We disinfect patient rooms and wards with ultraviolet lamps that staff push from room to room, and we can't staff the night shift.
We want a mobile robot that drives itself from room to room and disinfects with UV-C light.

1. Light: 1,000 J/m² on surfaces 1 m from the middle of the light source, on all sides, within five minutes, with lamps that have lost a fifth of their output.
2. Endurance: 2.5 hours with the lamps lit. It recharges by itself at a dock within six hours; the dock will be made to suit.
3. Access: doors 900 mm wide and 2,000 mm high. It must turn on the spot in a space 1 m across.
4. Floors: at least 0.6 m/s, ramps of 1:12, and door sills of 10 mm from rest, on dry and freshly mopped floors.
5. Mass: no more than 110 kg.
6. People: the lamps go out when anyone comes into view from any side. The robot stops before it touches a standing person, and doesn't hurt one lying on the floor. Stop buttons front and rear. Stop functions to ISO 13849-1, performance level d.
7. Breakdown: staff can roll it away by hand without a key, even when its electronics have failed. They can also steer it by remote control.
8. Cleaning: it is wiped daily with disinfectant, stands in its own light, and must survive a spilt cup. A hand will lean on its top with 100 N.
9. Service: lamps, battery and electronics are reached without taking down the light source. Nothing lifted in service weighs over 15 kg.
10. Volume and cost: 200 a year. This is a mid-priced product: cost matters, but comes after safety.

**Design reasoning**

**Light first**

The dose sets the lamps, and the lamps set the tower. I take 45 W lamps with 886 mm of bare quartz, and assume that 30% of the power, 13.5 W, leaves at 254 nm. A line source gives P(2α + sin 2α)/(2π²DL) at its middle height, which is 1.2 W/m² for each lamp at 1 m. The lamps stand on a 250 mm circle round a column that carries the head and its cable. From most sides the column hides one lamp. With five lamps, four are in sight: 4 × 1.2 × 300 s × 0.8 = 1,150 J/m². Four lamps would leave three in sight and 860 J/m², which is short.

The column is polished stainless tube, 120 × 2 mm. It returns some of the inward light, but I don't count on that. The lamps are single-ended, so no wire has to climb to their tops.

Everything draws about 400 W, so 2.5 hours need 1,000 Wh. Lead-acid at 35 Wh/kg, drained only by half so that it lasts, would weigh 57 kg and take the robot to about 139 kg, past the limit of 110 kg. A 25.6 V, 60 Ah lithium iron phosphate battery holds 1,536 Wh and weighs 13.5 kg.

**Six wheels on an uneven floor**

Two driven wheels sit at mid-length, with a caster near each corner. The bumper's corners then sweep a 742 mm circle. With the driven wheels at one end, 210 mm from the middle, the same body would sweep about 1,120 mm and fail the 1 m space.

Six wheels need suspension, or the driven pair hangs in the air at the foot of a ramp. There the wheels must drop 190/12 × 230/420 = 8.7 mm; I give them 15 mm each way. A trailing arm is the obvious choice. With a 100 mm arm pivoted at axle height, a 153 N pull at the floor would change the wheel load by 153 × 75/100 = 115 N. So each wheel carrier slides on two upright 16 mm rods instead, and pull doesn't alter the load. Two springs of 2.2 N/mm, compressed 48 mm, and the unit's own weight put about 255 N on each wheel.

At a friction of 0.6 the two tyres pull 0.6 × 510 = 306 N, which is 11.5 N m a wheel. A 150 W motor gives 0.48 × 30 × 0.9 = 13 N m through a 30:1 planetary gearbox; I rate the axle at 12 N m. The ramp asks 78 N for the slope, 19 N for rolling and 29 N for a start at 0.3 m/s². At 95 rpm the 150 mm wheel runs at 0.75 m/s. The gearbox's output flange runs on taper rollers rated for 2 kN and carries the wheel directly. The flange's face lies 30 mm inside the wheel, which leaves 12 mm between the tails of the two drive units. Outside the wheels, the units would collide.

The 75 mm casters are screwed rigidly to the chassis, so that the tower doesn't sway on springs. They stand 162 mm out, where they swivel within 3 mm of the skirt.

**Seeing out, and being seen**

Scanners hung outside the bumpers would add to the length. I split the body instead: a 41 mm gap between the chassis and the power module lets one lidar look forward and one rearward, about 260 mm above the floor. Six turned spacers bridge the gap behind their protective fields. A small scanner on each flank looks down an upright plane, for low things. Its guards make the robot 634 mm wide, its widest point.

A safety relay and a speed monitor, both rated PL d, choose the fields from two safety encoders. At full speed the field reaches 900 mm past the bumper. A stop at 1 m/s² takes 0.75²/2 = 0.28 m, plus about 0.08 m for response. If the driver fails on a ramp down, the brakes bite up to 0.41 s after the field is entered. For the last 0.3 s of that the robot may roll free and gain (78 − 19)/95 = 0.62 m/s², so it covers 0.34 m and reaches 0.94 m/s. The brakes alone then slow it at 0.97 m/s² and take 0.94²/1.94 = 0.46 m, which makes 0.8 m in all. The same sum gives 0.42 m from 0.45 m/s and 0.15 m from 0.15 m/s, so the fields for those speeds reach 500 and 200 mm. Six person sensors in the head each see 90° and stand 60° apart, so their views overlap. Through the relay, their contacts open two lamp contactors in series. No computer is in that chain.

**Carrying the tower**

The tower stands 117 mm ahead of the middle and the battery 134 mm behind it, so they roughly balance. A tower above the battery would need its frame spread round a 260 × 168 mm case, and the battery drawn out between the posts.

Pushed fore or aft at 1.5 m, the robot tips by 932 N × 0.23/1.5 = 143 N at the latest, so I size the tower for 150 N. At the column's foot that makes 150 × 0.93 = 140 N m and 6.5 MPa. The load goes through a 10 mm aluminium deck, two steel beams and four 25 mm square posts to the module floor and the spacers. The front posts stand 89 mm ahead of the front spacers, so the ribs at their feet see more stress than the column; that is still to be worked out.

**Making 200 a year**

This volume suits laser cutting and folding. The chassis is 4 mm steel, welded, with its weight low down. Skirts are 2 mm aluminium; collar and head have 1.5 mm aluminium walls, welded and coated. The column and its flanges are stainless. The wheel carriers are milled from 6061 plate. The module's covers are 3 mm flame-retardant ABS, vacuum-formed as one shell and parted in three, so one tool serves all; their walls lean 1° to leave it. The scanner guards are deep cups with hoods, needed 400 times a year, and are moulded in ASA. Drives, casters, safety devices, inverter and ballasts are bought.

**Cables and order of work**

The head's cable climbs inside the column and parts at a coupler at each end. Motor leads leave the carriers in a free bend that gives with the travel. The holes in chassis, module floor and deck pass a lead with its plug on. The charging contacts sit behind a diode, so they are dead away from the dock. Foam dams stand round the lidars, the cable duct and the tower's opening.

The chassis is built first, with casters, drive units and rail-mounted electrics, then the top plate, module frame, deck, column, collar and head. Lamps are lowered through the head. Driver, board, skirts, battery, computer and covers go in last, so they come out first with the tower standing. A lamp is changed by lifting it from its holder, swinging it over the collar and drawing it down.

**Against the brief**

The changes called for below aren't in the model yet, and its release waits for all of them.

- Dose: 1,150 J/m² worked out; to be tested.
- Endurance: 1,536 × 0.8/400 = 3.1 h, met on paper. Charging: 60 Ah at 15 A is 4 h plus the tail, about five in all; to be tested.
- Doors: met, 634 mm wide and 1,702 mm high, or 644 mm wide with the wider chassis. Turning: met, 742 mm, or 820 mm with its protective field; the wider chassis makes that about 820 and 900 mm, and setting the casters further apart lengthwise may add to both.
- Speed: met, 0.75 m/s. Ramp, dry: met, 126 N against about 260 N of grip at the ramp's foot. Wet: about 152 N of grip there doesn't cover the 192 N of a start at 1 m/s², so the driver starts at 0.3 m/s²: 126 N, or 133 N with the wider chassis called for below; to be tested.
- Sill, dry: the front casters need about 215 N of the 306 N. A driven wheel starting against the edge needs a friction of 0.58, or 0.60 with the casters' rolling. That leaves nothing over, so the softer tyres called for next must grip better here too.
- Sill, wet: missed. At a friction of 0.35 the tyres pull 179 N. Softer tyres must grip at more than 0.60 wet, to be tested; if none does, could the buyer fit wedges?
- Mass: 95 kg estimated. The wider chassis adds about 0.18 m² of 4 mm steel, or 6 kg; at some 101 kg, plus whatever a longer chassis adds, the robot must be weighed before I call this met.
- Lamps out for people: six overlapping views; to be tested.
- Standing person: met on paper when travelling, 0.36 m against 0.9 m. In docking, at up to 0.1 m/s, the bumper edges alone would touch first, so the relay keeps the slow speed's 200 mm lidar field on: the robot stops for a leg in 0.1²/2 = 5 mm, plus 11 mm for response. The dock is to be under 200 mm high, below the lidars' plane, and to hold the wall 250 mm off the bumper. A shoe lies below that plane and ahead of the leg, so at the slow speed the bumper can still touch it: missed there. The low nose scanner called for below must see it in front; how to see it at the rear has to be worked out.
- Person lying down: across the lane, they slow the robot to 0.15 m/s, and it stops in about 13 mm on a 22 mm deep soft edge, or 18 mm on a ramp down. How hard it presses on them is to be measured. A low object wholly between the flank scanners' planes is met at full speed and needs about 190 mm. That part is missed, and so is a hand flat on the floor, which passes under the edge. A low scanner in the nose, looking out under the front edge, must slow it for both and stop it short of a hand; its view so near the floor is to be tested, on ramps too. The side and rear edges must reach as low as sills and ramps allow.
- Stop buttons: met, front and rear, both on the module's top. On the button panel the front one would be only 157 mm above the floor; here it is about 590 mm up. PL d: relay, speed monitor and encoders are rated for it; the scanners, the person sensors, the motor driver and the whole chain are to be verified.
- Rolling away: a held button lifts the brakes from an unswitched battery reserve, with no key. It sits on the button panel, only 157 mm above the floor, so one person holds it while another pushes. A wholly empty battery must be changed first, so that case is missed. The brakes must get a mechanical release with a spring-return grip on the module; its path has to be worked out. The hand controller is there for remote steering, but only while computer and driver work; its use is to be tested.
- Wiping, spills and UV ageing of the painted covers and of the bare plastics, rubber and foam: to be tested. Leaning hand: the steel arch under the raised rear sees 80 MPa of the 235 MPa at which S235 yields, met there; the ABS and the head's lid are to be tested.
- Service: met for lamps, battery and the electronics outside the chassis tub, with the 13.5 kg battery the heaviest lift. Reaching the inverter's screws, between the posts under the deck, is to be tested. The drive units, with their encoders, come out upward, so module and tower must come off first: missed there. They must come out sideways, with the skirts off and new rod fixings.
- Cost: not costed; bought units, tools and shop hours must be priced for 200 a year before release.

One more weakness can't stay. With the casters swivelled inward, a sideways push at 1.5 m tips the robot at 932 × 0.142/1.5 = 88 N, so staff must push the module, not the tower. Fore or aft, with the casters inward, the sprung wheels let the body tilt 15 mm in 190 mm before they leave the floor. With its centre of mass an estimated 0.4 m up, that takes 0.03 m off the 0.19 m, and it tips at 932 × 0.16/1.5 = 99 N. The brief's 100 N hand, pushing sideways at the head's top, asks for 100 × 1.7/932 = 0.18 m. Chassis and casters must go 60 mm wider a side, which gives 0.20 m, less about 0.015 m for the tilt. Fore and aft, 0.16 m falls short, so the casters must stand further apart lengthwise too; how far has to be worked out within the 1 m turning space. A tipping test must confirm both. The low nose scanner must then take over from the flank scanners, whose view the wider chassis blocks. 
Brakes of 0.5 N m would lock the wheels, and a hard stop at 3.2 m/s² would rock the robot, because the casters begin to lift at an estimated 2 m/s². So the brakes have 0.17 N m. That makes 0.17 × 30/0.9 = 5.7 N m a wheel, or 151 N for both, which holds the 78 N of a ramp; with 19 N of rolling it gives 170/95 = 1.8 m/s². The driver's braking current is set to the same. From 0.2 m/s that takes 0.2²/3.6 = 11 mm instead of 6, and a stop on the soft edge would use about 20 of its 22 mm; the slow speed is therefore 0.15 m/s, which makes it 13 mm. That the casters stay down is to be tested.

design.py (build123d, millimetres) builds the pieces and their assembly, and ends with product, the parts list, where each made piece names the folder of its shop programs. Its other words: bodies: what moves as one, the first standing still; joins: how the copies of a body hold; joints: a tree, each at 0 in the pose drawn; stops: copies that meet at the end of a range; couples: gears, screws, belts and cables; rolls: how it runs on the floor; springs: their two ends; cables: drawn only; order: each copy with the way it comes from, and how far; show: about six seconds of the product at work; along: threaded on before the wire is fixed; yearly: how many are made in a year; spec: the ratings, loads, sizes and flows of such a product; drives: what moves each axis; unit: two parts of one bought reducer or screw. Part 1 of 4:

FILE: design.py
"""UV-C disinfection robot: a differential-drive base, a power module and a tower of five lamps.

x runs across, y to the rear, z up. The origin lies on the floor, midway between the drive wheels.
"""
import functools
import math
import re
from collections import namedtuple

from build123d import *


UP, DOWN, FRONT, REAR = (0, 0, 1), (0, 0, -1), (0, -1, 0), (0, 1, 0)
SIDES = (1, -1)  # the robot's left, then its right
ENDS = (Location(), Rot(0, 0, 180))  # front, then rear
FLIP = Rot(180, 0, 0)
ON = (Align.CENTER, Align.CENTER, Align.MIN)
UNDER = (Align.CENTER, Align.CENTER, Align.MAX)
CLEAR = {3: 3.4, 4: 4.5, 5: 5.5, 6: 6.6, 8: 9}  # ISO 273, medium
PITCH = {3: 0.5, 4: 0.7, 5: 0.8, 6: 1, 8: 1.25}
CLINCH = {3: (4.2, 6.3, 1.5), 4: (5.4, 7.9, 2), 6: (8.7, 11, 4)}  # shank, body, height
HOLE_PLAY = 1.5  # oversize of the holes in pieces that are screwed to a weldment
LEAD_IN = 0.5
PLUG_SIZE, PLUG_WAY_D = (12, 11), 20  # the largest plug of a lead, and a hole that lets it pass

# Chassis
STEEL_T = 4
TUB_Z, TUB_X, TUB_Y, CHASSIS_TOP = 24, 200, 135, 235
WELLS = ((170, 78), (130, 44))  # where the floor is cut back for wheel and gearbox: from x, and half the length
SHELF_Z, SHELF_Y, SHELF_FLANGE = 100, 246, 30
NOSE_W, NOSE_Z = 150, 54
WAY_X, WAY_Z, WAY_D = 168, 206, 40
SHELF_WAY_Y, SHELF_WAY_Z, SHELF_WAY_D = 212, 134, 25
PLATE_TOP = CHASSIS_TOP + STEEL_T
PLATE_INSET, PLATE_FLANGE_Y, PLATE_FLANGE_H, PLATE_RELIEF, PLATE_PLAY = 4.5, 185, 25, 10, 0.2

# Casters: as far out as they can swivel inside the skirt; larger ones would have to stand further in
CASTER_X, CASTER_Y, CASTER_TRAIL = 162, 210, 20
CASTER_D, CASTER_W, CASTER_PLATE, CASTER_PLATE_T, CASTER_HOLES = 75, 25, 60, 3, 48

# Drive units; a name that ends in _X is a distance from the middle of the robot
WHEEL_D, WHEEL_W, WHEEL_X = 150, 40, 174
AXLE_Z = WHEEL_D / 2
RIM_D, RIM_POCKET_D, RIM_RECESS, RIM_HOLE_D, RIM_HOLE_CIRCLE = 130, 118, 3.5, 22, 76
OUTPUT_X, OUTPUT_D, OUTPUT_BORE, OUTPUT_CIRCLE, OUTPUT_PILOT, OUTPUT_THREAD = 204, 40, 20, 31.5, 3, 11  # flange ISO 9409-1-31.5-4-M5
HUB_END = WHEEL_X + WHEEL_W - RIM_RECESS
DOWEL_D, DOWEL_L, DOWEL_PLAY = 5, 10, 0.1  # ISO 2338
GEARBOX_L, MOTOR_L, BRAKE_L, ENCODER_L = 84, 76, 28, 10  # catalogue lengths; the gearbox with its motor adapter
GEARBOX_X = OUTPUT_X - GEARBOX_L
MOTOR_X = GEARBOX_X - MOTOR_L
BRAKE_X = MOTOR_X - BRAKE_L
ENCODER_X = BRAKE_X - ENCODER_L
GEARBOX_D, GEARBOX_FRAME, GEARBOX_HOLES, GEARBOX_FLANGE_T = 64, 72, 58, 10  # size 64 wheel gearbox: pilot 64, 4 M5
PILOT_D, MOTOR_FRAME, MOTOR_CIRCLE = 50, 60, 70  # 60 mm motor flange: pilot 50, 4 holes on 70
MOTOR_D, MOTOR_FLANGE_T, BRAKE_D, BRAKE_CIRCLE, BRAKE_SUNK, ENCODER_D, ENCODER_EARS, ENCODER_EAR_T = 58, 5, 54, 46, 3.5, 34, 44, 2
RATIO = 30

# Suspension: each wheel carrier slides on two upright rods, so that tyre forces neither lift nor unload it
CARRIER_X, CARRIER_T, CARRIER_WEB, CARRIER_H, CHANNEL_W = 170, 36, 12, 76, 80
LUG_H, TAIL_L, TAIL_H, CARRIER_BLEND = 60, 112, 24, 10
GUIDE_X, GUIDE_Y, GUIDE_D, GUIDE_THREAD = CARRIER_X - CARRIER_T / 2, 66, 16, 16
BUSH_D, BUSH_L, BUSH_FLANGE_D, BUSH_FLANGE_T, BUSH_TIGHT = 22, 13, 28, 3, 0.04  # ISO 2795, 16 x 22 x 16
SPRING_D, SPRING_WIRE, SPRING_COILS, SPRING_FITTED, SPRING_FREE = 23, 2.2, 12, 60, 108  # with the unit's weight, 255 N on each wheel, and 210 N at the foot of a 1:10 ramp
BUFFER_Y, BUFFER_D, BUFFER_H = 102, 15, 10
CARRIER_TOP = AXLE_Z + CARRIER_H / 2
TAIL_Z = CARRIER_TOP - LUG_H
SPRING_Z = CARRIER_TOP + BUSH_FLANGE_T
SPRING_TOP = SPRING_Z + SPRING_FITTED
GUIDE_L = SPRING_TOP - TUB_Z - STEEL_T
TRAVEL = TAIL_Z - (TUB_Z + STEEL_T + BUFFER_H)
BUMP_Z = TAIL_Z + TAIL_H + TRAVEL + BUFFER_H

# Skirts and bumpers
SKIRT_X, SKIRT_Y, SKIRT_R, SKIRT_Z, SKIRT_T = 223, 291, 88, 50, 2
SKIRT_TOP = PLATE_TOP + SKIRT_T
SKIRT_FLANGE, SKIRT_SEAM, SKIRT_RELIEF, FLANGE_SHORT = 20, 0.5, 2.5, 6  # the top flange stops short of the rolled corners, and welded pieces close them
SKIRT_SCREW_Y, SKIRT_SCREW_Z = (-40, -170), 222
STRIP_X, STRIP_Y, STRIP_Z, STRIP_H = 109, 196, 208, 12
SIDE_LAMP_Y, SIDE_LAMP_Z, SIDE_LAMP_D = -106, 134, 50
PANEL_Z, PANEL_WINDOW, PANEL_SIZE, PANEL_HOLES, PANEL_T = 157, (200, 48), (238, 76), (222, 60), 2
KEY_SWITCH_X, BUTTON_X, SOCKET_X = -89, (-68, -47, -26), (4, 31)
BUTTON_HOLE, STOP_HOLE = 16.2, 22.5  # IEC 60947-5-1 panel holes, 16 and 22
BUMPER_Z, BUMPER_GAP, RAIL_W, RAIL_H, RAIL_WALL, RAIL_MOUTH, EDGE_W, EDGE_H, EDGE_FOOT = 66, 66, 17, 32, 2.5, 22, 22, 32, 6
BUMPER_WAY_Y, BUMPER_WAY_D = -130, 20  # the edge's plug passes its grommet
CHARGE_Z, CHARGE_WINDOW, CHARGE_HOLES, CHARGE_POLES = 130, (100, 30), 120, 54
VENT_Z, VENT_SLOT, VENT_PITCH, VENT_COUNT = 185, (5, 36), 12, 15

# Lidars and the gap that they look through
LIDAR_Y, LIDAR_Z, LIDAR_W, LIDAR_BODY_H, LIDAR_H, LIDAR_HOLES = -236, 190, 60, 56, 87, 40
LIDAR_CORNER, LIDAR_PLAY = 6, 0.5
DAM_W, DAM_SQUEEZE = 6, 1.5  # foam that stands round the lidars and the duct, and keeps spilt liquid on the top plate
THIN_T = 2
SPACER_X, SPACER_Y, SPACER_D, SPACER_THREAD = 140, 118, 30, 15  # behind the fields of both lidars
DUCT_D, DUCT_HOLE, DUCT_BORE = 70, 64, 56

# Power module
COVER_X, COVER_Y, COVER_R, COVER_EDGE, COVER_T = 226, 298, 90, 12, 3
FLOOR_Z, FRONT_TOP, REAR_TOP = 280, 567, 615
STEP_Y, STEP_R, SEAM_Y, SEAM = 66, 20, (-78, 110), 2
STEP_RUN = 16
SEAL_W = 3  # the foam is drawn free, midway between two covers
TIE_Y, TIE_Z, TIE_SIZE, TIE_END = -125, 483, (100, 30), 15
DRAFT = 1  # the walls lean in to leave the forming tool
NOTCH_D, NOTCH_RUN, GASKET_W, GASKET_T, GASKET_SQUEEZE = 244, 50, 3.5, 6, 0.9
FLOOR_T, FLOOR_INSET = 4, 12
FLOOR_TOP = FLOOR_Z + FLOOR_T
GAP_H = FLOOR_Z - PLATE_TOP
DOT_X, DOT_Z = 121, 313
SONAR_Z, SONAR_WINDOW, SONAR_DX, SONAR_DZ, SONAR_HOLE = 498, (172, 94), 56, 34, 18.2
SONAR_Y, SONAR_PLATE, SONAR_CORNER = -289.5, (166, 104), 6
SCANNER_Z, SCANNER_W, SCANNER_BODY, SCANNER_L = 268, 50, 36, 76
GUARD_BASE, GUARD_WALL, GUARD_HOOD, GUARD_WING, GUARD_LIP = 4, 3.5, 41, 90, 16
GUARD_H, GUARD_SCREW_Y, GUARD_SCREW_Z, GUARD_DRAFT = 68, 19, 291, 1  # the guard's walls have draft
GUARD_W = SCANNER_W + 0.1 + 2 * GUARD_WALL
GUARD_PIN_Z = GUARD_BASE + SCANNER_BODY / 2
GUARD_SEAT, GUARD_CORNER, GUARD_SHUT = 1.7, 9, 4
SCANNER_SOCKETS = 26  # their spacing on the scanner's back
CONTROLLER_AT, CONTROLLER_SIZE = (-139, 195), (100, 68, 24)
CRADLE_WALL, CRADLE_FLOOR, CRADLE_H, CRADLE_WAY_D = 3, 6, 18, 10
AERIAL_AT, AERIAL_H, AERIAL_TAIL = (-115, 262), 70, 12
FRONT_STOP_AT, REAR_STOP_AT = (175, -235), (155, 185)  # the front one stands beside the collar

# Frame and electrics of the module
TUBE, TUBE_WALL, POST_X, POST_Y = 25, 2, 120, 90
DECK_T, DECK_SIZE, DECK_SINK = 10, (300, 250), 13.5
DECK_EAR_X, DECK_EAR_Y, DECK_EAR_W = 182, -135, 30
DECK_TOP = FRONT_TOP - COVER_T
BEAM_T, BALLAST_PLATE_H, RIB_H = 12, 256, 30
BEAM_Z = DECK_TOP - DECK_T - BEAM_T
DECK_WAY_X, DECK_WAY_D = 104.5, 24
COMPUTER_Y, COMPUTER_Z, BAR_H = -150, 440, 30
ARCH_X, ARCH_W, ARCH_R, ARCH_FOOT, ARCH_H = 175, 40, 10, 36, REAR_TOP - COVER_T - FLOOR_TOP
ARCH_SCREW_X, ARCH_PIN_X, ARCH_ROWS = 150, 100, 22
BATTERY_Y, BATTERY_SIZE, TRAY_H = 134, (260, 168, 210), 22
HANDLE_L, HANDLE_W, HANDLE_T, HANDLE_H = 124, 14, 10, 40
STRAP_Y, STRAP_W, STRAP_T, STRAP_FOOT = 165, 30, 3, 26
PAD_X, PAD_L, PAD_T, PAD_SQUEEZE = 110, 30, 6, 1.9  # the foam is drawn free, midway between battery and strap
BATTERY_TOP = FLOOR_TOP + THIN_T + BATTERY_SIZE[2]
FAN_X, FAN_Z, FAN_W, FAN_T, FAN_HOLES, FAN_GRILLE_T = 55, 548, 80, 25, 71.5, 1  # 80 mm fan
FAN_SLOTS, FAN_SLOT_W = ((-30, 36), (-20, 58), (-10, 68), (0, 72), (10, 68), (20, 58), (30, 36)), 6
SCANNER_WAY_X, SCANNER_WAY_D = 190, 25

# Tower
TOWER_Y = -117
COLUMN_D, COLUMN_WALL, FLANGE_T = 120, 2, 6
FOOT_D, FOOT_CIRCLE, CAP_CIRCLE, COLUMN_WAY_D = 180, 160, 76, 40
COLLAR_AF, COLLAR_Z, COLLAR_TOP = 322, 575, 664
SHELL_T, SHELL_R, SHELL_STUB, TOWER_PLATE_T = 1.5, 3, 25, 3
PILLAR_R, PILLAR_H = 106, 50
COLUMN_HOLE, COLUMN_SEAL_BORE, DRAIN_R, DRAIN_D = 126, 119, 158, 6
SOCKET_PLATE_Z = DECK_TOP + PILLAR_H
LAMPS, LAMP_R, LAMP_D, LAMP_CAP_D, LAMP_CAP_L, LAMP_L = 5, 125, 15, 19, 32, 950  # T5 quartz tube, G10q cap
HOLDER_H, HOLDER_DEPTH, HOLDER_HOLES = 43, 16, 44
HEAD_AF, HEAD_Z, HEAD_TOP = 334, 1569, 1700
COLUMN_L = HEAD_Z - DECK_TOP - 2 * FLANGE_T
WINDOW_Z, WINDOW_SIZE, WINDOWS = 1660, (74, 60), 6
WINDOW_BAR_Z, WINDOW_BAR_H = 1639, 3
LAMP_HOLE, LAMP_LEAD_IN, BREATHER_TURN, BREATHER = 25, 2.5, -15, (32, 20)
FINGER_X, FINGER_NOTCH = 70, (20, 14)
BEZEL_AT, BEZEL_W, BEZEL_FLANGE = 162, 100, 21

# Interface board
BOARD_SIZE, BOARD_CORNER, BOARD_T, BOARD_PITCH = (150, 80), 3, 1.6, (70, 70)
BOARD_X, BOARD_Z, BOARD_PILLAR, BOARD_PILLAR_D = 87, 148, 14, 4.2  # upright on the tub's front wall, clear of the lidar's opening
BOARD_HOLES = [(k * BOARD_PITCH[0], e * BOARD_PITCH[1] / 2) for k in (-1, 0, 1) for e in (-1, 1)]
PLUG_ROW = 32
BOARD_PLUGS = {  # name: x, y, family and poles; only plugs whose exchange does no harm are alike
    **{name: (x, PLUG_ROW, kind) for name, x, kind in (
        ("supply", -58, "VH 2"), ("fans", -40, "XH 2"), ("rear lights", -26, "XH 2"), ("right brake", -13, "Micro-Fit 2"), ("left brake", 15, "Micro-Fit 2"),
        ("safety", 37, "Micro-Fit 6"), ("computer", 57, "XH 3"))},
    **{name: (x, -PLUG_ROW, kind) for name, x, kind in (
        ("start", -56, "PH 3"), ("buzzer", -26, "XH 2"), ("front lights", -12, "XH 2"), ("side lamps", 12, "XH 2"), ("release", 32, "Micro-Fit 4"), ("sonar", 54, "XH 4"))},
}
RAIL_X, RAIL_Z, RAIL_L, RAIL_DEEP = -11, 159, 270, 7.5  # EN 60715 rail 35 x 7.5
RAIL_ROW = (9.5, 45, 22.5, 45, 45, 67.5, 22.5, 9.5)  # widths of the units that stand side by side on it


def at(x, y, z, normal=UP, across=None):
    """A place whose z axis is the normal."""
    return Location(Plane((x, y, z), x_dir=across or ((0, 1, 0) if abs(normal[0]) > 0.9 else (1, 0, 0)), z_dir=normal))


def grid(home, dx, dy, z=0):
    """The corners of a rectangle about a place."""
    return [home * Pos(x, y, z) for x in sorted({-dx / 2, dx / 2}) for y in sorted({-dy / 2, dy / 2})]


def ring(home, radius, count, z=0, start=0):
    """Places round a circle, the first toward -y."""
    return [home * Rot(0, 0, start + 360 * k / count) * Pos(0, -radius, z) for k in range(count)]


def both_ends(places):
    return [end * place for end in ENDS for place in places]


def on_cover(wall, along, z, depth=0):
    """A place on the outside of the module's leaning wall: "front", "rear", or a side (1 or -1)."""
    turn, reach = {"front": (0, COVER_Y), "rear": (180, COVER_Y), 1: (90, COVER_X), -1: (-90, COVER_X)}[wall]
    return Rot(0, 0, turn) * Pos(along, -reach, FLOOR_Z) * Rot(90 - DRAFT, 0, 0) * Pos(0, z - FLOOR_Z, -depth)


# Where the larger pieces stand
TUB, SHELF, TOP_PLATE, SKIRT = Pos(0, 0, TUB_Z), Pos(0, -TUB_Y, SHELF_Z), Pos(0, 0, CHASSIS_TOP), Pos(0, 0, SKIRT_Z)
BUMPER, FLOOR = Pos(0, 0, BUMPER_Z), Pos(0, 0, FLOOR_Z)
AXLES = [at(0, 0, AXLE_Z, (s, 0, 0)) for s in SIDES]
CARRIERS = [at(s * CARRIER_X, 0, AXLE_Z, (-s, 0, 0), (0, -s, 0)) for s in SIDES]
GUIDES = [Pos(s * GUIDE_X, 0, 0) * end * Pos(0, GUIDE_Y, 0) for s in SIDES for end in ENDS]  # left rear, left front, right rear, right front
PERCHES = [g * Pos(0, TUB_Y - STEEL_T - GUIDE_Y, BUMP_Z) for g in GUIDES]
CASTERS = grid(Pos(0, 0, SHELF_Z), 2 * CASTER_X, 2 * CASTER_Y)
SPACERS = [Pos(s * SPACER_X, k * SPACER_Y, PLATE_TOP) for s in SIDES for k in (-1, 0, 1)]
WAYS = [at(s * WAY_X, e * TUB_Y, WAY_Z, (0, -e, 0)) for e in (-1, 1) for s in SIDES]
SHELF_WAYS = both_ends([at(s * TUB_X, -SHELF_WAY_Y, SHELF_WAY_Z, (-s, 0, 0)) for s in SIDES])
BUMPER_WAYS = both_ends([at(SKIRT_X - SKIRT_T, BUMPER_WAY_Y, BUMPER_Z, (1, 0, 0))])
PANEL = at(0, SKIRT_T + PANEL_T - SKIRT_Y, PANEL_Z, FRONT)
CHARGER = at(0, SKIRT_Y - SKIRT_T, CHARGE_Z, REAR)
SIDE_LAMPS = [at(s * SKIRT_X, SIDE_LAMP_Y, SIDE_LAMP_Z, (s, 0, 0)) for s in SIDES]
STRIPS = both_ends([Pos(s * (SKIRT_X - SKIRT_R), SKIRT_R - SKIRT_Y, STRIP_Z) * Rot(0, 90 - 90 * s, 0) for s in SIDES])
SKIRT_CORNERS = [Pos(0, 0, PLATE_TOP) * Rot(0, 0, 90 * k) * Pos(*[(SKIRT_X - SKIRT_R, SKIRT_R - SKIRT_Y), (SKIRT_Y - SKIRT_R, SKIRT_R - SKIRT_X)][k % 2]) for k in (-1, 0, 1, 2)]
LIDARS = both_ends([Pos(0, LIDAR_Y, LIDAR_Z)])
LIDAR_GASKETS, DUCT = both_ends([Pos(0, LIDAR_Y, PLATE_TOP)]), Pos(0, 0, PLATE_TOP)
BOARD = at(BOARD_X, STEEL_T - TUB_Y - BOARD_PILLAR, BOARD_Z, FRONT)
DIN_RAIL = at(RAIL_X, TUB_Y, RAIL_Z, REAR, (-1, 0, 0))
TOWER = Pos(0, TOWER_Y, 0)
DECK, FOOT = TOWER * Pos(0, 0, DECK_TOP - DECK_T), TOWER * Pos(0, 0, DECK_TOP)
COLLAR, SOCKET_PLATE = TOWER * Pos(0, 0, COLLAR_Z), TOWER * Pos(0, 0, SOCKET_PLATE_Z)
HEAD, COLUMN_CAP, LID = (TOWER * Pos(0, 0, z) for z in (HEAD_Z, HEAD_Z - FLANGE_T, HEAD_TOP - SHELL_T))
POSTS = grid(TOWER, 2 * POST_X, 2 * POST_Y, FLOOR_TOP)
BALLAST_PLATE = at(0, TOWER_Y - POST_Y - TUBE / 2, FLOOR_TOP, FRONT)
SONAR = at(0, SONAR_Y, SONAR_Z, FRONT)
SONAR_STANDS = TOWER_Y - POST_Y - TUBE / 2 - FLOOR_T - SONAR_Y
SONARS = [SONAR * Pos(x, y, 0) for x, y in ((-SONAR_DX, 0), (0, SONAR_DZ), (SONAR_DX, 0), (0, -SONAR_DZ))]
ARCH, STRAP, TRAY = Pos(0, SEAM_Y[1], FLOOR_TOP), Pos(0, STRAP_Y, FLOOR_TOP), Pos(0, BATTERY_Y, FLOOR_TOP)
GUARDS = [on_cover(s, 0, SCANNER_Z) * Rot(0, 0, 90 - 90 * s) for s in SIDES]
TIES = [on_cover(s, s * TIE_Y, TIE_Z, COVER_T) * Rot(0, 0, 90 - 90 * s) for s in SIDES]
ARCH_PINS = grid(ARCH * Pos(0, ARCH_ROWS / 2, 0), 2 * ARCH_PIN_X, 0, ARCH_H + FLOOR_T - DOWEL_L)
FANS = [on_cover("rear", s * FAN_X, FAN_Z, COVER_T) for s in SIDES]
CRADLE, AERIAL, REAR_STOP = (Pos(*spot, REAR_TOP) for spot in (CONTROLLER_AT, AERIAL_AT, REAR_STOP_AT))
FRONT_STOP = Pos(*FRONT_STOP_AT, FRONT_TOP)
STOPS = [FRONT_STOP, REAR_STOP]
HOLDERS = ring(SOCKET_PLATE, LAMP_R, LAMPS, TOWER_PLATE_T, start=180)
BEZELS = ring(HEAD, BEZEL_AT, WINDOWS, TOWER_PLATE_T)
PERSON_SENSORS = [b * at(0, 0, WINDOW_Z - HEAD_Z - TOWER_PLATE_T, FRONT) for b in BEZELS]
PILLARS = ring(FOOT, PILLAR_R, LAMPS)
DECK_WAYS = grid(DECK, 2 * DECK_WAY_X, 0)
COUPLERS = [FOOT, HEAD * Pos(0, 0, TOWER_PLATE_T)]
EARTHS = [*[Pos(-75, y, FLOOR_TOP) for y in (25, 10, -5)], *ring(FOOT, 72, 1, FLANGE_T, start=-120), ring(SOCKET_PLATE, 85, 1, start=-135)[0] * FLIP]  # paint is masked under the lugs

# Bought electric units: place, case, spacing of the fixing holes, and sockets on the case's face
Unit = namedtuple("Unit", "place size holes sockets")
FOOT_T, SOCKET_H = 3, 6
DRIVER = Unit(at(-64, -TUB_Y, 155, FRONT), (116, 90, 34), (128, 56), {
    "plus": (-44, 28), "minus": (-24, 28), "left motor": (24, -28), "right motor": (-24, -28), "counts": (0, 28), "bus": (24, 10), "stop": (-44, 0)})
COMPUTER = Unit(at(-POST_X - TUBE / 2 - FLOOR_T, COMPUTER_Y, COMPUTER_Z, (-1, 0, 0), UP), (146, 92, 48), (158, 74), {
    "power": (55, -20), "driver": (-33, 25), "board": (-11, 25), "front lidar": (11, 25), "service": (33, 25), "rear lidar": (55, 25),
    "router": (-55, 25), "battery": (-44, -20)})
EDGE_COUPLER = Unit(Pos(52, -230, SHELF_Z + STEEL_T) * Rot(0, 0, 90), (44, 20, 14), (56, 0), {"edge": (11, 0), "relay": (-11, 0)})
INVERTER = Unit(Pos(0, TOWER_Y, FLOOR_TOP), (190, 126, 62), (202, 100), {"plus": (75, -20), "minus": (75, 25), "mains": (-75, -35), "earth": (-75, 35)})
ROUTER = Unit(Pos(-180, TOWER_Y, FLOOR_TOP) * Rot(0, 0, 90), (96, 64, 28), (108, 0), {"link": (32, 14), "left scanner": (32, -14), "right scanner": (8, 14), "dock": (-24, -18), "aerial": (-24, 0)})
LAMP_CONTACTORS = [Unit(Pos(174, y, FLOOR_TOP) * Rot(0, 0, 90), (52, 40, 56), (64, 0), {"in": (15, 10), "out": (-15, 10), "control": (0, -10)}) for y in (-136, -214)]
MAIN_FUSE = Unit(Pos(176, -58, FLOOR_TOP) * Rot(0, 0, 90), (52, 40, 30), (64, 0), {"in": (16, 0), "base": (-15, 10), "lamps": (-15, -10)})
BATTERY = Unit(TRAY * Pos(0, 0, THIN_T), BATTERY_SIZE, None, {"plus": (95, -62), "minus": (-95, -62), "inverter": (-70, -62), "remote": (0, -62),
                                                              "charge": (70, -62), "data": (-24, -62), "release": (24, -62)})
CHARGE_POST, FUSE_POST_X = Pos(*BATTERY.sockets["charge"], BATTERY_SIZE[2]), 12
CHARGE_FUSE = Unit(BATTERY.place * CHARGE_POST * Pos(-FUSE_POST_X, 0, 0), (44, 20, 14), None, {"in": (-FUSE_POST_X, 0)})
BALLASTS = [Unit(BALLAST_PLATE * Pos(50 * (k - 2), 82, FLOOR_T) * Rot(0, 0, 90), (126, 40, 26), (138, 0), {"in": (-45, -9), "on": (-45, 9), "lamp": (40, 0)}) for k in range(LAMPS)]


def on_rail(k, length, height, sockets):
    return Unit(DIN_RAIL * Pos(sum(RAIL_ROW[:k]) + RAIL_ROW[k] / 2 - sum(RAIL_ROW) / 2, 0, RAIL_DEEP), (RAIL_ROW[k], length, height), None, sockets)


END_CLAMPS = [on_rail(k, 56, 26, {}) for k in (0, 7)]
CONVERTER = on_rail(1, 90, 76, {"plus": (10, -8), "minus": (10, -32), "computer": (-10, 20)})
CHARGE_DIODE = on_rail(2, 90, 54, {"out": (0, 8), "in": (0, -34)})
BLOCK_WAYS = {"battery": (-11, 6), "drive": (11, 6), "converter": (-11, -14), "control": (11, -14)}
PLUS_BLOCK, MINUS_BLOCK = on_rail(3, 84, 42, BLOCK_WAYS), on_rail(4, 84, 42, {**BLOCK_WAYS, "charger": (0, -34)})
SAFETY_RELAY = on_rail(5, 99, 80, {name: (22 * (k % 3 - 1), 36 - 18 * (k // 3)) for k, name in enumerate((
    "rear lidar", "front lidar", "board", "rear stop", "front stop", "reset", "first contactor", "second contactor", "persons",
    "left scanner", "right scanner", "driver", "rear bumper", "front bumper", "speed"))})
SPEED_MONITOR = on_rail(6, 99, 80, {name: (0, 36 - 24 * k) for k, name in enumerate(("left encoder", "right encoder", "counts", "relay"))})


def feet(*units):
    return [place for unit in units for place in grid(unit.place, *unit.holes, FOOT_T)]


# Screws: standard, thread, length, and the place under each head
Screws = namedtuple("Screws", "standard d length places")
CAP, BUTTON, SUNK = "ISO4762", "ISO7380", "ISO10642"
BOLT_SQUARE = MOTOR_CIRCLE / math.sqrt(2)
BRAKE_HOLES, ENCODER_HOLES = ring(Location(), BRAKE_CIRCLE / 2, 3, start=90), grid(Location(), 0, ENCODER_EARS)
OUTPUT_HOLES, OUTPUT_DOWEL = ring(Location(), OUTPUT_CIRCLE / 2, 4, start=45), Pos(OUTPUT_CIRCLE / 2, 0, 0)
WASHER_T, LUG_T = 1, 1
SCREWS = {
    "Caster screw": Screws(CAP, 6, 12, [p * FLIP for c in CASTERS for p in grid(c, CASTER_HOLES, CASTER_HOLES, -CASTER_PLATE_T)]),
    "Gearbox screw": Screws(CAP, 5, 20, [p for a in AXLES for p in grid(a, GEARBOX_HOLES, GEARBOX_HOLES, CARRIER_X)]),
    "Motor screw": Screws(CAP, 4, 12, [p * FLIP for a in AXLES for p in grid(a, BOLT_SQUARE, BOLT_SQUARE, GEARBOX_X - MOTOR_FLANGE_T)]),
    "Brake screw": Screws(CAP, 3, 30, [a * p * Pos(0, 0, BRAKE_X + BRAKE_SUNK) * FLIP for a in AXLES for p in BRAKE_HOLES]),
    "Encoder screw": Screws(BUTTON, 3, 6, [a * p * Pos(0, 0, BRAKE_X - ENCODER_EAR_T) * FLIP for a in AXLES for p in ENCODER_HOLES]),
    "Wheel screw": Screws(BUTTON, 5, 16, [a * p * Pos(0, 0, HUB_END) for a in AXLES for p in OUTPUT_HOLES]),
    "Lower rod screw": Screws(BUTTON, 8, 16, [g * Pos(0, 0, TUB_Z) * FLIP for g in GUIDES]),
    "Upper rod screw": Screws(BUTTON, 8, 16, [g * Pos(0, 0, SPRING_TOP + STEEL_T) for g in GUIDES]),
    "Perch screw": Screws(CAP, 6, 12, [p * at(0, STEEL_T, z, REAR) for p in PERCHES for z in (22, SPRING_TOP - BUMP_Z - 18)]),
    "Driver screw": Screws(CAP, 4, 8, feet(DRIVER)),
    "Computer screw": Screws(CAP, 4, 8, feet(COMPUTER)),
    "Coupler screw": Screws(CAP, 4, 8, feet(EDGE_COUPLER)),
    "Rail screw": Screws(BUTTON, 4, 6, grid(DIN_RAIL, RAIL_L - 50, 0, 1)),
    "Board screw": Screws(BUTTON, 3, 6, [BOARD * Pos(x, y, BOARD_T) for x, y in BOARD_HOLES]),
    "Lidar screw": Screws(BUTTON, 3, 8, [p * FLIP for lidar in LIDARS for p in grid(lidar, LIDAR_HOLES, LIDAR_HOLES, -THIN_T)]),
    "Lidar bracket screw": Screws(BUTTON, 4, 6, [p * FLIP for lidar in LIDARS for p in grid(lidar, 104, 36, CHASSIS_TOP - THIN_T - LIDAR_Z)]),
    "Lower spacer screw": Screws(CAP, 8, 16, [p * Pos(0, 0, -STEEL_T) * FLIP for p in SPACERS]),
    "Upper spacer screw": Screws(CAP, 8, 16, [p * Pos(0, 0, GAP_H + FLOOR_T) for p in SPACERS]),
    "Top plate screw": Screws(BUTTON, 6, 12, both_ends(grid(Pos(0, -192, PLATE_TOP), 2 * TUB_X - 38, 70))),
    "Skirt screw": Screws(BUTTON, 4, 8, both_ends([at(s * SKIRT_X, y, SKIRT_SCREW_Z, (s, 0, 0)) for s in SIDES for y in SKIRT_SCREW_Y])),
    "Bumper nose screw": Screws(BUTTON, 4, 8, both_ends(grid(at(0, -SKIRT_Y - RAIL_WALL, BUMPER_Z, FRONT), 100, 0))),
    "Bumper side screw": Screws(BUTTON, 4, 8, both_ends([at(s * (SKIRT_X + RAIL_WALL), y, BUMPER_Z, (s, 0, 0)) for s in SIDES for y in (-95, -165)])),
    "Panel screw": Screws(BUTTON, 3, 6, grid(PANEL, *PANEL_HOLES, PANEL_T + SKIRT_T)),
    "Charger screw": Screws(BUTTON, 4, 10, grid(CHARGER, CHARGE_HOLES, 0, SKIRT_T)),
    "Floor unit screw": Screws(CAP, 4, 8, feet(INVERTER, ROUTER, *LAMP_CONTACTORS, MAIN_FUSE)),
    "Ballast screw": Screws(CAP, 4, 8, feet(*BALLASTS)),
    "Earth screw": Screws(CAP, 4, 6, [p * Pos(0, 0, LUG_T) for p in EARTHS]),
    "Charge fuse screw": Screws(CAP, 4, 16, [CHARGE_FUSE.place * Pos(FUSE_POST_X, 0, CHARGE_FUSE.size[2])]),
    "Strap screw": Screws(CAP, 4, 8, grid(STRAP, BATTERY_SIZE[0] + STRAP_FOOT + 10, 0, STRAP_T)),
    "Arch foot screw": Screws(CAP, 4, 10, grid(ARCH, 2 * ARCH_X + ARCH_FOOT + 6, 0, FLOOR_T)),
    "Sonar plate screw": Screws(BUTTON, 4, 8, grid(SONAR, SONAR_PLATE[0] + 26, 40, THIN_T - SONAR_STANDS)),
    "Deck screw": Screws(SUNK, 6, 20, grid(FOOT, 170, 2 * POST_Y)),
    "Column foot screw": Screws(CAP, 6, 16, ring(FOOT, FOOT_CIRCLE / 2, 6, FLANGE_T, start=30)),
    "Head screw": Screws(CAP, 6, 10, ring(HEAD, CAP_CIRCLE / 2, 6, TOWER_PLATE_T, start=30)),
    "Front cover screw": Screws(BUTTON, 4, 10, [on_cover("front", s * DOT_X, DOT_Z, -WASHER_T) for s in SIDES]),
    "Rear cover screw": Screws(BUTTON, 4, 10, [on_cover("rear", s * DOT_X, DOT_Z, -WASHER_T) for s in SIDES]),
    "Cover deck screw": Screws(BUTTON, 4, 10, [Pos(s * x, y, FRONT_TOP + WASHER_T) for x, y in ((DECK_EAR_X, DECK_EAR_Y), (138, -5)) for s in SIDES]),
    "Cover arch screw": Screws(BUTTON, 4, 10, grid(Pos(0, SEAM_Y[1], REAR_TOP), 2 * ARCH_SCREW_X, ARCH_ROWS, WASHER_T)),
    "Cover side screw": Screws(BUTTON, 4, 10, [on_cover(s, s * 80, GUARD_SCREW_Z, -WASHER_T) for s in SIDES]),
    "Cover tie screw": Screws(BUTTON, 4, 10, [t * Pos(0, 0, COVER_T + WASHER_T) for t in TIES]),
    "Guard screw": Screws(BUTTON, 4, 10, [on_cover(s, y, GUARD_SCREW_Z, -GUARD_SEAT) for s in SIDES for y in (-GUARD_SCREW_Y, GUARD_SCREW_Y)]),
    "Scanner screw": Screws(BUTTON, 4, 12, [g * at(e * (GUARD_W / 2 + (GUARD_PIN_Z - GUARD_BASE + 4) * math.tan(math.radians(GUARD_DRAFT))), 0, GUARD_PIN_Z, (e, 0, 0)) for g in GUARDS for e in (-1, 1)]),
    "Fan screw": Screws(BUTTON, 4, 35, [p for f in FANS for p in grid(f, FAN_HOLES, FAN_HOLES, COVER_T)]),
    "Cradle screw": Screws(BUTTON, 4, 12, grid(CRADLE, 60, 0, 3)),
    "Socket plate screw": Screws(BUTTON, 4, 10, [p * Pos(0, 0, PILLAR_H + TOWER_PLATE_T) for p in PILLARS]),
    "Lamp holder screw": Screws(BUTTON, 3, 8, [p for h in HOLDERS for p in grid(h, HOLDER_HOLES, 0, 4)]),
    "Bezel screw": Screws(BUTTON, 4, 8, [p * FLIP for b in BEZELS for p in grid(b * Pos(0, 12.5, 0), 64, 0, -TOWER_PLATE_T)]),
    "Lid screw": Screws(BUTTON, 4, 6, ring(LID, BEZEL_AT - 12.5, WINDOWS, SHELL_T)),
}


def behind(name, depth):
    """Nuts for a set of screws: each stands that far under its head, and faces away."""
    return [place * Pos(0, 0, -depth) * FLIP for place in SCREWS[name].places]


def washers(*names):
    return [place * Pos(0, 0, -WASHER_T) for name in names for place in SCREWS[name].places]


BLACK_WASHERS, WHITE_WASHERS = washers("Front cover screw", "Rear cover screw"), washers("Cover deck screw", "Cover arch screw", "Cover side screw", "Cover tie screw")
CLINCH_NUTS = {
    "Caster clinch nut": (6, behind("Caster screw", CASTER_PLATE_T + STEEL_T)),
    "Top plate clinch nut": (6, behind("Top plate screw", 2 * STEEL_T)),
    "Perch clinch nut": (6, behind("Perch screw", 2 * STEEL_T)),
    "Earth clinch nut": (4, behind("Earth screw", LUG_T + TOWER_PLATE_T)[-1:]),
    "Panel clinch nut": (3, behind("Panel screw", SKIRT_T + PANEL_T)),
    "Skirt clinch nut": (4, behind("Bumper side screw", RAIL_WALL + SKIRT_T) + behind("Bumper nose screw", RAIL_WALL + SKIRT_T)),
    "Tie clinch nut": (4, behind("Cover tie screw", WASHER_T + COVER_T + THIN_T)),
    "Bezel clinch nut": (4, behind("Bezel screw", TOWER_PLATE_T + SHELL_T)),
    "Lid clinch nut": (4, behind("Lid screw", 2 * SHELL_T)),
}
BOARD_PILLARS = [BOARD * Pos(x, y, -BOARD_PILLAR) for x, y in BOARD_HOLES]
DROOP_BUFFERS = [g * Pos(0, BUFFER_Y - GUIDE_Y, TUB_Z + STEEL_T) for g in GUIDES]
BUMP_BUFFERS = [g * Pos(0, BUFFER_Y - GUIDE_Y, BUMP_Z) * FLIP for g in GUIDES]


# Features that many pieces share

def holes(places, d, home, reach=14):
    """Through holes in the piece that stands at home."""
    with Locations(*[home.inverse() * place for place in places]):
        Cylinder(d / 2, 2 * reach, mode=Mode.SUBTRACT)


def clearance(home, *names, reach=14, wide=False):
    for name in names:
        holes(SCREWS[name].places, SCREWS[name].d + HOLE_PLAY if wide else CLEAR[SCREWS[name].d], home, reach)


def tapped(home, *names, reach=14):
    for name in names:
        holes(SCREWS[name].places, SCREWS[name].d, home, reach)


def clinched(home, *names):
    for name in names:
        holes(CLINCH_NUTS[name][1], CLINCH[CLINCH_NUTS[name][0]][0], home, STEEL_T + 1)


def bent(plane, thickness, radius, *middle):
    """The section of a bent sheet, from the corners of its middle line and the inside radius."""
    with BuildSketch(plane) as section:
        with BuildLine():
            FilletPolyline(*middle, radius=radius + thickness / 2)
        trace(line_width=thickness)
    return section.sketch


def broken(*corners):
    """Corners (r, z) of a turned outline; a third number chamfers that corner."""
    points = []
    for k, (r, z, *size) in enumerate(corners):
        if not size:
            points.append((r, z))
            continue
        for other in (corners[k - 1], corners[(k + 1) % len(corners)]):
            share = size[0] / math.dist((r, z), other[:2])
            points.append((r + (other[0] - r) * share, z + (other[1] - z) * share))
    return points


def half_section(points):
    with BuildSketch(Plane.XZ) as section:
        with BuildLine():
            Polyline(*points, close=True)
        make_face()
    return section.sketch


def turned(points):
    """A piece that is one revolved outline."""
    with BuildPart() as piece:
        revolve(half_section(points), Axis.Z)
    return piece.part


def shell_corners(across_flats, sides, first, last, stub):
    """The middle line of a prism's wall from corner first to corner last, and a stub further at both ends; corner 0 ends the front face."""
    radius = (across_flats - SHELL_T) / 2 / math.cos(math.pi / sides)
    corner = lambda k: Vector(0, -radius).rotate(Axis.Z, (k + 0.5) * 360 / sides)
    toward = lambda a, b: corner(a) + (corner(b) - corner(a)).normalized() * (stub if stub > 0 else (corner(b) - corner(a)).length + stub)
    return [toward(first, first - 1), *[corner(k) for k in range(first, last + 1)], toward(last, last + 1)]


def prism_plate(across_flats, sides):
    """The outline of a plate that goes into such a wall."""
    with BuildSketch() as outline:
        RegularPolygon(across_flats / 2 - SHELL_T - 0.2, sides, major_radius=False, rotation=180 / sides - 90)
        fillet(outline.vertices(), SHELL_R)
    return outline.sketch


# Chassis

def make_chassis_tub():
    y, z, top = TUB_Y - STEEL_T / 2, STEEL_T / 2, CHASSIS_TOP - TUB_Z
    with BuildPart() as tub:
        extrude(bent(Plane.YZ, STEEL_T, STEEL_T, (-y, top), (-y, z), (y, z), (y, top)), TUB_X, both=True)
        with BuildSketch():
            with Locations(*[(s * TUB_X, 0) for s in SIDES]):
                for x, y in WELLS:
                    RectangleRounded(2 * (TUB_X - x), 2 * y, 8)
        extrude(amount=STEEL_T, mode=Mode.SUBTRACT)
        holes(WAYS, WAY_D, TUB)
        holes(DROOP_BUFFERS, 4, TUB)
        clearance(TUB, "Perch screw", "Lower rod screw", wide=True)
        holes(BOARD_PILLARS, BOARD_PILLAR_D, TUB)
        tapped(TUB, "Rail screw", "Driver screw")
    return tub.part


def make_caster_shelf():
    x, z, top = TUB_X - STEEL_T / 2, STEEL_T / 2, CHASSIS_TOP - SHELF_Z - STEEL_T / 2
    lip, depth, nose = TUB_X - SHELF_FLANGE, SHELF_Y - TUB_Y, TUB_Y - SKIRT_Y + SKIRT_T + STEEL_T / 2
    with BuildPart() as shelf:
        extrude(bent(Plane.XZ, STEEL_T, STEEL_T, (-lip, top), (-x, top), (-x, z), (x, z), (x, top), (lip, top)), depth, dir=FRONT)
        extrude(bent(Plane.YZ, STEEL_T, STEEL_T, (-depth, z), (nose, z), (nose, NOSE_Z - SHELF_Z)), NOSE_W / 2, both=True)
        clinched(SHELF, "Caster clinch nut", "Top plate clinch nut")
        holes(SCREWS["Bumper nose screw"].places[:2], CLINCH[4][1] + HOLE_PLAY, SHELF)  # two of the skirt's nuts enter here, and locate its foot
        holes(SHELF_WAYS[:2], SHELF_WAY_D, SHELF)
        tapped(SHELF, "Coupler screw")
    return shelf.part


def make_spring_perch():
    back, low, high = -STEEL_T / 2, STEEL_T / 2, SPRING_TOP - BUMP_Z + STEEL_T / 2
    wall = TUB_Y - STEEL_T
    with BuildPart() as perch:
        extrude(bent(Plane.YZ, STEEL_T, STEEL_T, (BUFFER_Y - 12 - wall, low), (back, low), (back, high), (GUIDE_Y - 16 - wall, high)), CARRIER_T / 2, both=True)
        clinched(PERCHES[0], "Perch clinch nut")
        clearance(PERCHES[0], "Upper rod screw", wide=True)
        holes(BUMP_BUFFERS, 4, PERCHES[0])
    return perch.part


def make_top_plate():
    x = SKIRT_X - SKIRT_T - PLATE_PLAY - STEEL_T / 2
    root = x - 2 * STEEL_T
    with BuildPart() as plate:
        with BuildSketch():
            RectangleRounded(2 * (SKIRT_X - PLATE_INSET), 2 * (SKIRT_Y - PLATE_INSET), SKIRT_R - PLATE_INSET)
            Circle(DUCT_HOLE / 2, mode=Mode.SUBTRACT)
            with GridLocations(0, -2 * LIDAR_Y, 1, 2):
                RectangleRounded(LIDAR_W + 2 * LIDAR_PLAY, LIDAR_W + 2 * LIDAR_PLAY, LIDAR_CORNER + LIDAR_PLAY, mode=Mode.SUBTRACT)
            with GridLocations(2 * (root + PLATE_RELIEF), 0, 2, 1):
                RectangleRounded(2 * PLATE_RELIEF, 2 * (PLATE_FLANGE_Y + STEEL_T), 1.5, mode=Mode.SUBTRACT)
        extrude(amount=STEEL_T)
        for s in SIDES:  # the skirts are screwed to these flanges from outside
            extrude(bent(Plane.XZ, STEEL_T, STEEL_T, (s * root, STEEL_T / 2), (s * x, STEEL_T / 2), (s * x, STEEL_T - PLATE_FLANGE_H)), PLATE_FLANGE_Y, both=True)
        clearance(TOP_PLATE, "Top plate screw", wide=True)
        clearance(TOP_PLATE, "Lower spacer screw")
        tapped(TOP_PLATE, "Skirt screw", "Lidar bracket screw")
    return plate.part


def make_lidar_bracket():
    x, low, high = LIDAR_W / 2 + 9, -THIN_T / 2, CHASSIS_TOP - LIDAR_Z - THIN_T / 2
    with BuildPart() as bracket:
        extrude(bent(Plane.XZ, THIN_T, THIN_T, (-x - 22, high), (-x, high), (-x, low), (x, low), (x, high), (x + 22, high)), LIDAR_W / 2 - 2, both=True)
        clearance(LIDARS[0], "Lidar screw", "Lidar bracket screw")
    return bracket.part


def make_lidar_gasket():
    """It is stuck on the top plate, and grips the lidar's case."""
    with BuildPart() as gasket:
        with BuildSketch():
            for grown, mode in ((DAM_W - DAM_SQUEEZE, Mode.ADD), (-DAM_SQUEEZE, Mode.SUBTRACT)):
                RectangleRounded(LIDAR_W + 2 * grown, LIDAR_W + 2 * grown, LIDAR_CORNER + grown, mode=mode)
        extrude(amount=GASKET_T)
    return gasket.part


SPACER_OUTLINE = broken((0, 0), (SPACER_D / 2, 0, LEAD_IN), (SPACER_D / 2, GAP_H, LEAD_IN), (0, GAP_H))


def make_gap_spacer():
    with BuildPart() as spacer:
        revolve(half_section(SPACER_OUTLINE), Axis.Z)
        holes([Location()], 6.8, Location(), GAP_H)  # core of M8
        holes([Location(), Pos(0, 0, GAP_H)], 8, Location(), SPACER_THREAD)
    return spacer.part


DUCT_SPIGOT, DUCT_L = DUCT_HOLE / 2 - 0.3, GAP_H - 0.3
DUCT_OUTLINE = broken((DUCT_BORE / 2, -5, 1), (DUCT_SPIGOT, -5, 1), (DUCT_SPIGOT, 0), (DUCT_D / 2, 0), (DUCT_D / 2, DUCT_L),
                      (DUCT_SPIGOT, DUCT_L), (DUCT_SPIGOT, DUCT_L + 5, 1), (DUCT_BORE / 2, DUCT_L + 5, 1))


def make_cable_duct():
    return turned(DUCT_OUTLINE)


def make_duct_gasket():
    with BuildPart() as gasket:
        Cylinder(DUCT_D / 2 - DAM_SQUEEZE + DAM_W, GASKET_T, align=ON)
        Hole(DUCT_D / 2 - DAM_SQUEEZE)
    return gasket.part


# Drive unit

def carrier_outline():
    top, lug = CARRIER_H / 2, GUIDE_Y + CARRIER_T / 2
    with BuildSketch() as outline:
        Rectangle(GEARBOX_FRAME + 2, CARRIER_H)
        with Locations((0, top - LUG_H)):
            Rectangle(2 * lug, LUG_H, align=(Align.CENTER, Align.MIN))
            Rectangle(2 * TAIL_L, TAIL_H, align=(Align.CENTER, Align.MIN))
        inside = [v for v in outline.vertices() if abs(v.Y) < top - 1 and abs(v.X) < TAIL_L - 1]
        fillet([v for v in outline.vertices() if v not in inside], 3)
        fillet([v for v in outline.vertices() if any(v.distance_to(w) < 0.01 for w in inside)], CARRIER_BLEND)
    return outline.sketch


GUIDE_BORES = [at(e * GUIDE_Y, CARRIER_H / 2, CARRIER_T / 2, REAR) for e in (-1, 1)]


def make_wheel_carrier():
    with BuildPart() as carrier:
        extrude(carrier_outline(), CARRIER_T)
        with Locations((0, 0, CARRIER_WEB)):
            Box(CHANNEL_W, 2 * CARRIER_H, CARRIER_T, align=ON, mode=Mode.SUBTRACT)
        Hole(GEARBOX_D / 2)
        holes(GUIDE_BORES, BUSH_D, Location(), CARRIER_H)
        chamfer([e for e in carrier.edges().filter_by(GeomType.CIRCLE) if e.is_closed], LEAD_IN)
        with GridLocations(GEARBOX_HOLES, GEARBOX_HOLES, 2, 2):
            Hole(CLEAR[5] / 2)
    return carrier.part


RIM_SEAT, RIM_FACE = OUTPUT_X - WHEEL_X, HUB_END - WHEEL_X
RIM_WEB = RIM_SEAT - OUTPUT_PILOT
RIM_OUTLINE = broken(
    (OUTPUT_BORE / 2, RIM_SEAT), (OUTPUT_D / 2, RIM_SEAT), (OUTPUT_D / 2, RIM_WEB, LEAD_IN), (RIM_POCKET_D / 2, RIM_WEB, 2), (RIM_POCKET_D / 2, 0, LEAD_IN),
    (RIM_D / 2, 0, 1), (RIM_D / 2, WHEEL_W, 1), (RIM_POCKET_D / 2, WHEEL_W), (RIM_POCKET_D / 2 - RIM_RECESS, RIM_FACE), (OUTPUT_BORE / 2, RIM_FACE, LEAD_IN))


def make_wheel_rim():
    with BuildPart() as rim:
        revolve(half_section(RIM_OUTLINE), Axis.Z)
        holes(OUTPUT_HOLES, CLEAR[5], Location(), WHEEL_W)
        holes([OUTPUT_DOWEL], DOWEL_D + DOWEL_PLAY, Location(), WHEEL_W)
        with PolarLocations(RIM_HOLE_CIRCLE / 2, 6):
            Hole(RIM_HOLE_D / 2)
    return rim.part


def make_suspension_spring():
    with BuildPart() as spring:
        Cylinder(SPRING_D / 2, SPRING_FITTED, align=ON)
        Hole(SPRING_D / 2 - SPRING_WIRE)
    return spring.part


# Skirts, panel and bumpers

def corner_band(thickness, radius, longer=0):
    """A band that follows the skirt's corner as far as the light strip does, about the corner's centre."""
    r = radius + thickness / 2
    return bent(Plane.XY, thickness, radius, (STRIP_X - SKIRT_X + SKIRT_R - longer, -r), (r, -r), (r, SKIRT_Y - SKIRT_R - STRIP_Y + longer))


@functools.cache
def skirt_wrap():
    x, y, top = SKIRT_X - SKIRT_T / 2, SKIRT_Y - SKIRT_T / 2, SKIRT_TOP - SKIRT_Z
    root, level, edge = top - 3 * SKIRT_T, top - SKIRT_T / 2, -SKIRT_SEAM / 2
    front, side = SKIRT_X - SKIRT_R - FLANGE_SHORT, SKIRT_Y - SKIRT_R - FLANGE_SHORT
    with BuildPart() as wrap:
        extrude(bent(Plane.XY, SKIRT_T, SKIRT_R - SKIRT_T, (-x, edge), (-x, -y), (x, -y), (x, edge)), top, dir=UP)
        with BuildSketch(Plane.XY.offset(root)):
            Rectangle(2 * (front + SKIRT_RELIEF), 3 * SKIRT_Y)
            Rectangle(3 * SKIRT_X, 2 * (side + SKIRT_RELIEF))
        extrude(amount=top, mode=Mode.SUBTRACT)
        extrude(bent(Plane.YZ, SKIRT_T, SKIRT_T, (-y, root), (-y, level), (SKIRT_FLANGE - SKIRT_Y, level)), front, both=True)
        for s in SIDES:
            extrude(bent(Plane.XZ.offset(-edge), SKIRT_T, SKIRT_T, (s * x, root), (s * x, level), (s * (SKIRT_X - SKIRT_FLANGE), level)), side + edge, dir=FRONT)
        slot = extrude(corner_band(10, SKIRT_R - 6), STRIP_H / 2, both=True, mode=Mode.PRIVATE)
        with Locations(*[SKIRT.inverse() * place for place in STRIPS[:2]]):
            add(slot, mode=Mode.SUBTRACT)
        clearance(SKIRT, "Skirt screw", reach=4, wide=True)
        clinched(SKIRT, "Skirt clinch nut")
        holes(BUMPER_WAYS[:1], BUMPER_WAY_D, SKIRT)
    return wrap.part


def make_front_skirt():
    with BuildPart() as skirt:
        add(skirt_wrap())
        with BuildSketch(Plane(SKIRT.inverse() * PANEL)):
            RectangleRounded(*PANEL_WINDOW, 2)
        extrude(amount=10, mode=Mode.SUBTRACT)
        clearance(SKIRT, "Panel screw")
        holes(SIDE_LAMPS, STOP_HOLE, SKIRT)
    return skirt.part

def make_rear_skirt():
    home = ENDS[1] * SKIRT
    with BuildPart() as skirt:
        add(skirt_wrap())
        with BuildSketch(Plane.XZ.offset(SKIRT_Y)):
            with Locations((0, CHARGE_Z - SKIRT_Z)):
                RectangleRounded(*CHARGE_WINDOW, 3)
            with Locations((0, VENT_Z - SKIRT_Z)), GridLocations(VENT_PITCH, 0, VENT_COUNT, 1):
                SlotOverall(VENT_SLOT[1], VENT_SLOT[0], rotation=90)
        extrude(amount=-10, mode=Mode.SUBTRACT)
        clearance(home, "Charger screw")
    return skirt.part


def make_skirt_corner():
    width, end = SKIRT_FLANGE - SKIRT_T, FLANGE_SHORT - 0.3
    r = SKIRT_R - SKIRT_T - width / 2
    with BuildPart() as corner:
        extrude(bent(Plane.XY, width, SKIRT_R - SKIRT_FLANGE, (-end, -r), (r, -r), (r, end)), SKIRT_T, dir=UP)
    return corner.part


def make_button_panel():
    with BuildPart() as panel:
        with BuildSketch():
            RectangleRounded(*PANEL_SIZE, 4)
            with Locations(*[(x, 0) for x in (KEY_SWITCH_X, *BUTTON_X, *SOCKET_X)]):
                Circle(BUTTON_HOLE / 2, mode=Mode.SUBTRACT)
        extrude(amount=PANEL_T)
        clinched(PANEL, "Panel clinch nut")
    return panel.part


RAIL_HALF = [(0, RAIL_H / 2), (RAIL_W, RAIL_H / 2), (RAIL_W, RAIL_MOUTH / 2), (RAIL_W - RAIL_WALL, RAIL_MOUTH / 2),
             (RAIL_W - RAIL_WALL, RAIL_H / 2 - RAIL_WALL), (RAIL_WALL, RAIL_H / 2 - RAIL_WALL)]
RAIL_SECTION = RAIL_HALF + [(u, -v) for u, v in RAIL_HALF[::-1]]
BUMPER_START = Plane((SKIRT_X, -BUMPER_GAP, 0), x_dir=(1, 0, 0), z_dir=FRONT)


def bumper_path():
    with BuildLine() as path:
        FilletPolyline((SKIRT_X, -BUMPER_GAP), (SKIRT_X, -SKIRT_Y), (-SKIRT_X, -SKIRT_Y), (-SKIRT_X, -BUMPER_GAP), radius=SKIRT_R)
    return path.wire()


def make_bumper_rail():
    with BuildPart() as rail:
        with BuildSketch(BUMPER_START):
            with BuildLine():
                Polyline(*RAIL_SECTION, close=True)
            make_face()
        sweep(path=bumper_path())
        clearance(BUMPER, "Bumper nose screw", "Bumper side screw", wide=True)
        holes(BUMPER_WAYS[:1], BUMPER_WAY_D, BUMPER)
    return rail.part


def make_bumper_edge():
    beside = (Align.MIN, Align.CENTER)
    with BuildPart() as edge:
        with BuildSketch(BUMPER_START) as section:
            with Locations((RAIL_W, 0)):
                Rectangle(EDGE_W, EDGE_H, align=beside)
            fillet(section.vertices().group_by(Axis.X)[-1], 14)
            with Locations((RAIL_W - RAIL_WALL, 0)):
                Rectangle(RAIL_WALL, RAIL_MOUTH, align=beside)
                Polygon((0, RAIL_MOUTH / 2 + 0.7), (-EDGE_FOOT, RAIL_MOUTH / 2 - 2), (-EDGE_FOOT, 2 - RAIL_MOUTH / 2), (0, -RAIL_MOUTH / 2 - 0.7), align=None)
        sweep(path=bumper_path())
    return edge.part


# Frame of the power module

def floor_flange(plane, reach, height):
    """The section of a flange that rises from the floor's edge along the inside of the covers."""
    face, lean = reach - COVER_T - FLOOR_T / 2, math.tan(math.radians(DRAFT))
    return bent(plane, FLOOR_T, FLOOR_T, (reach - FLOOR_INSET - 1, FLOOR_T / 2), (face - lean * FLOOR_T / 2, FLOOR_T / 2), (face - lean * height, height))
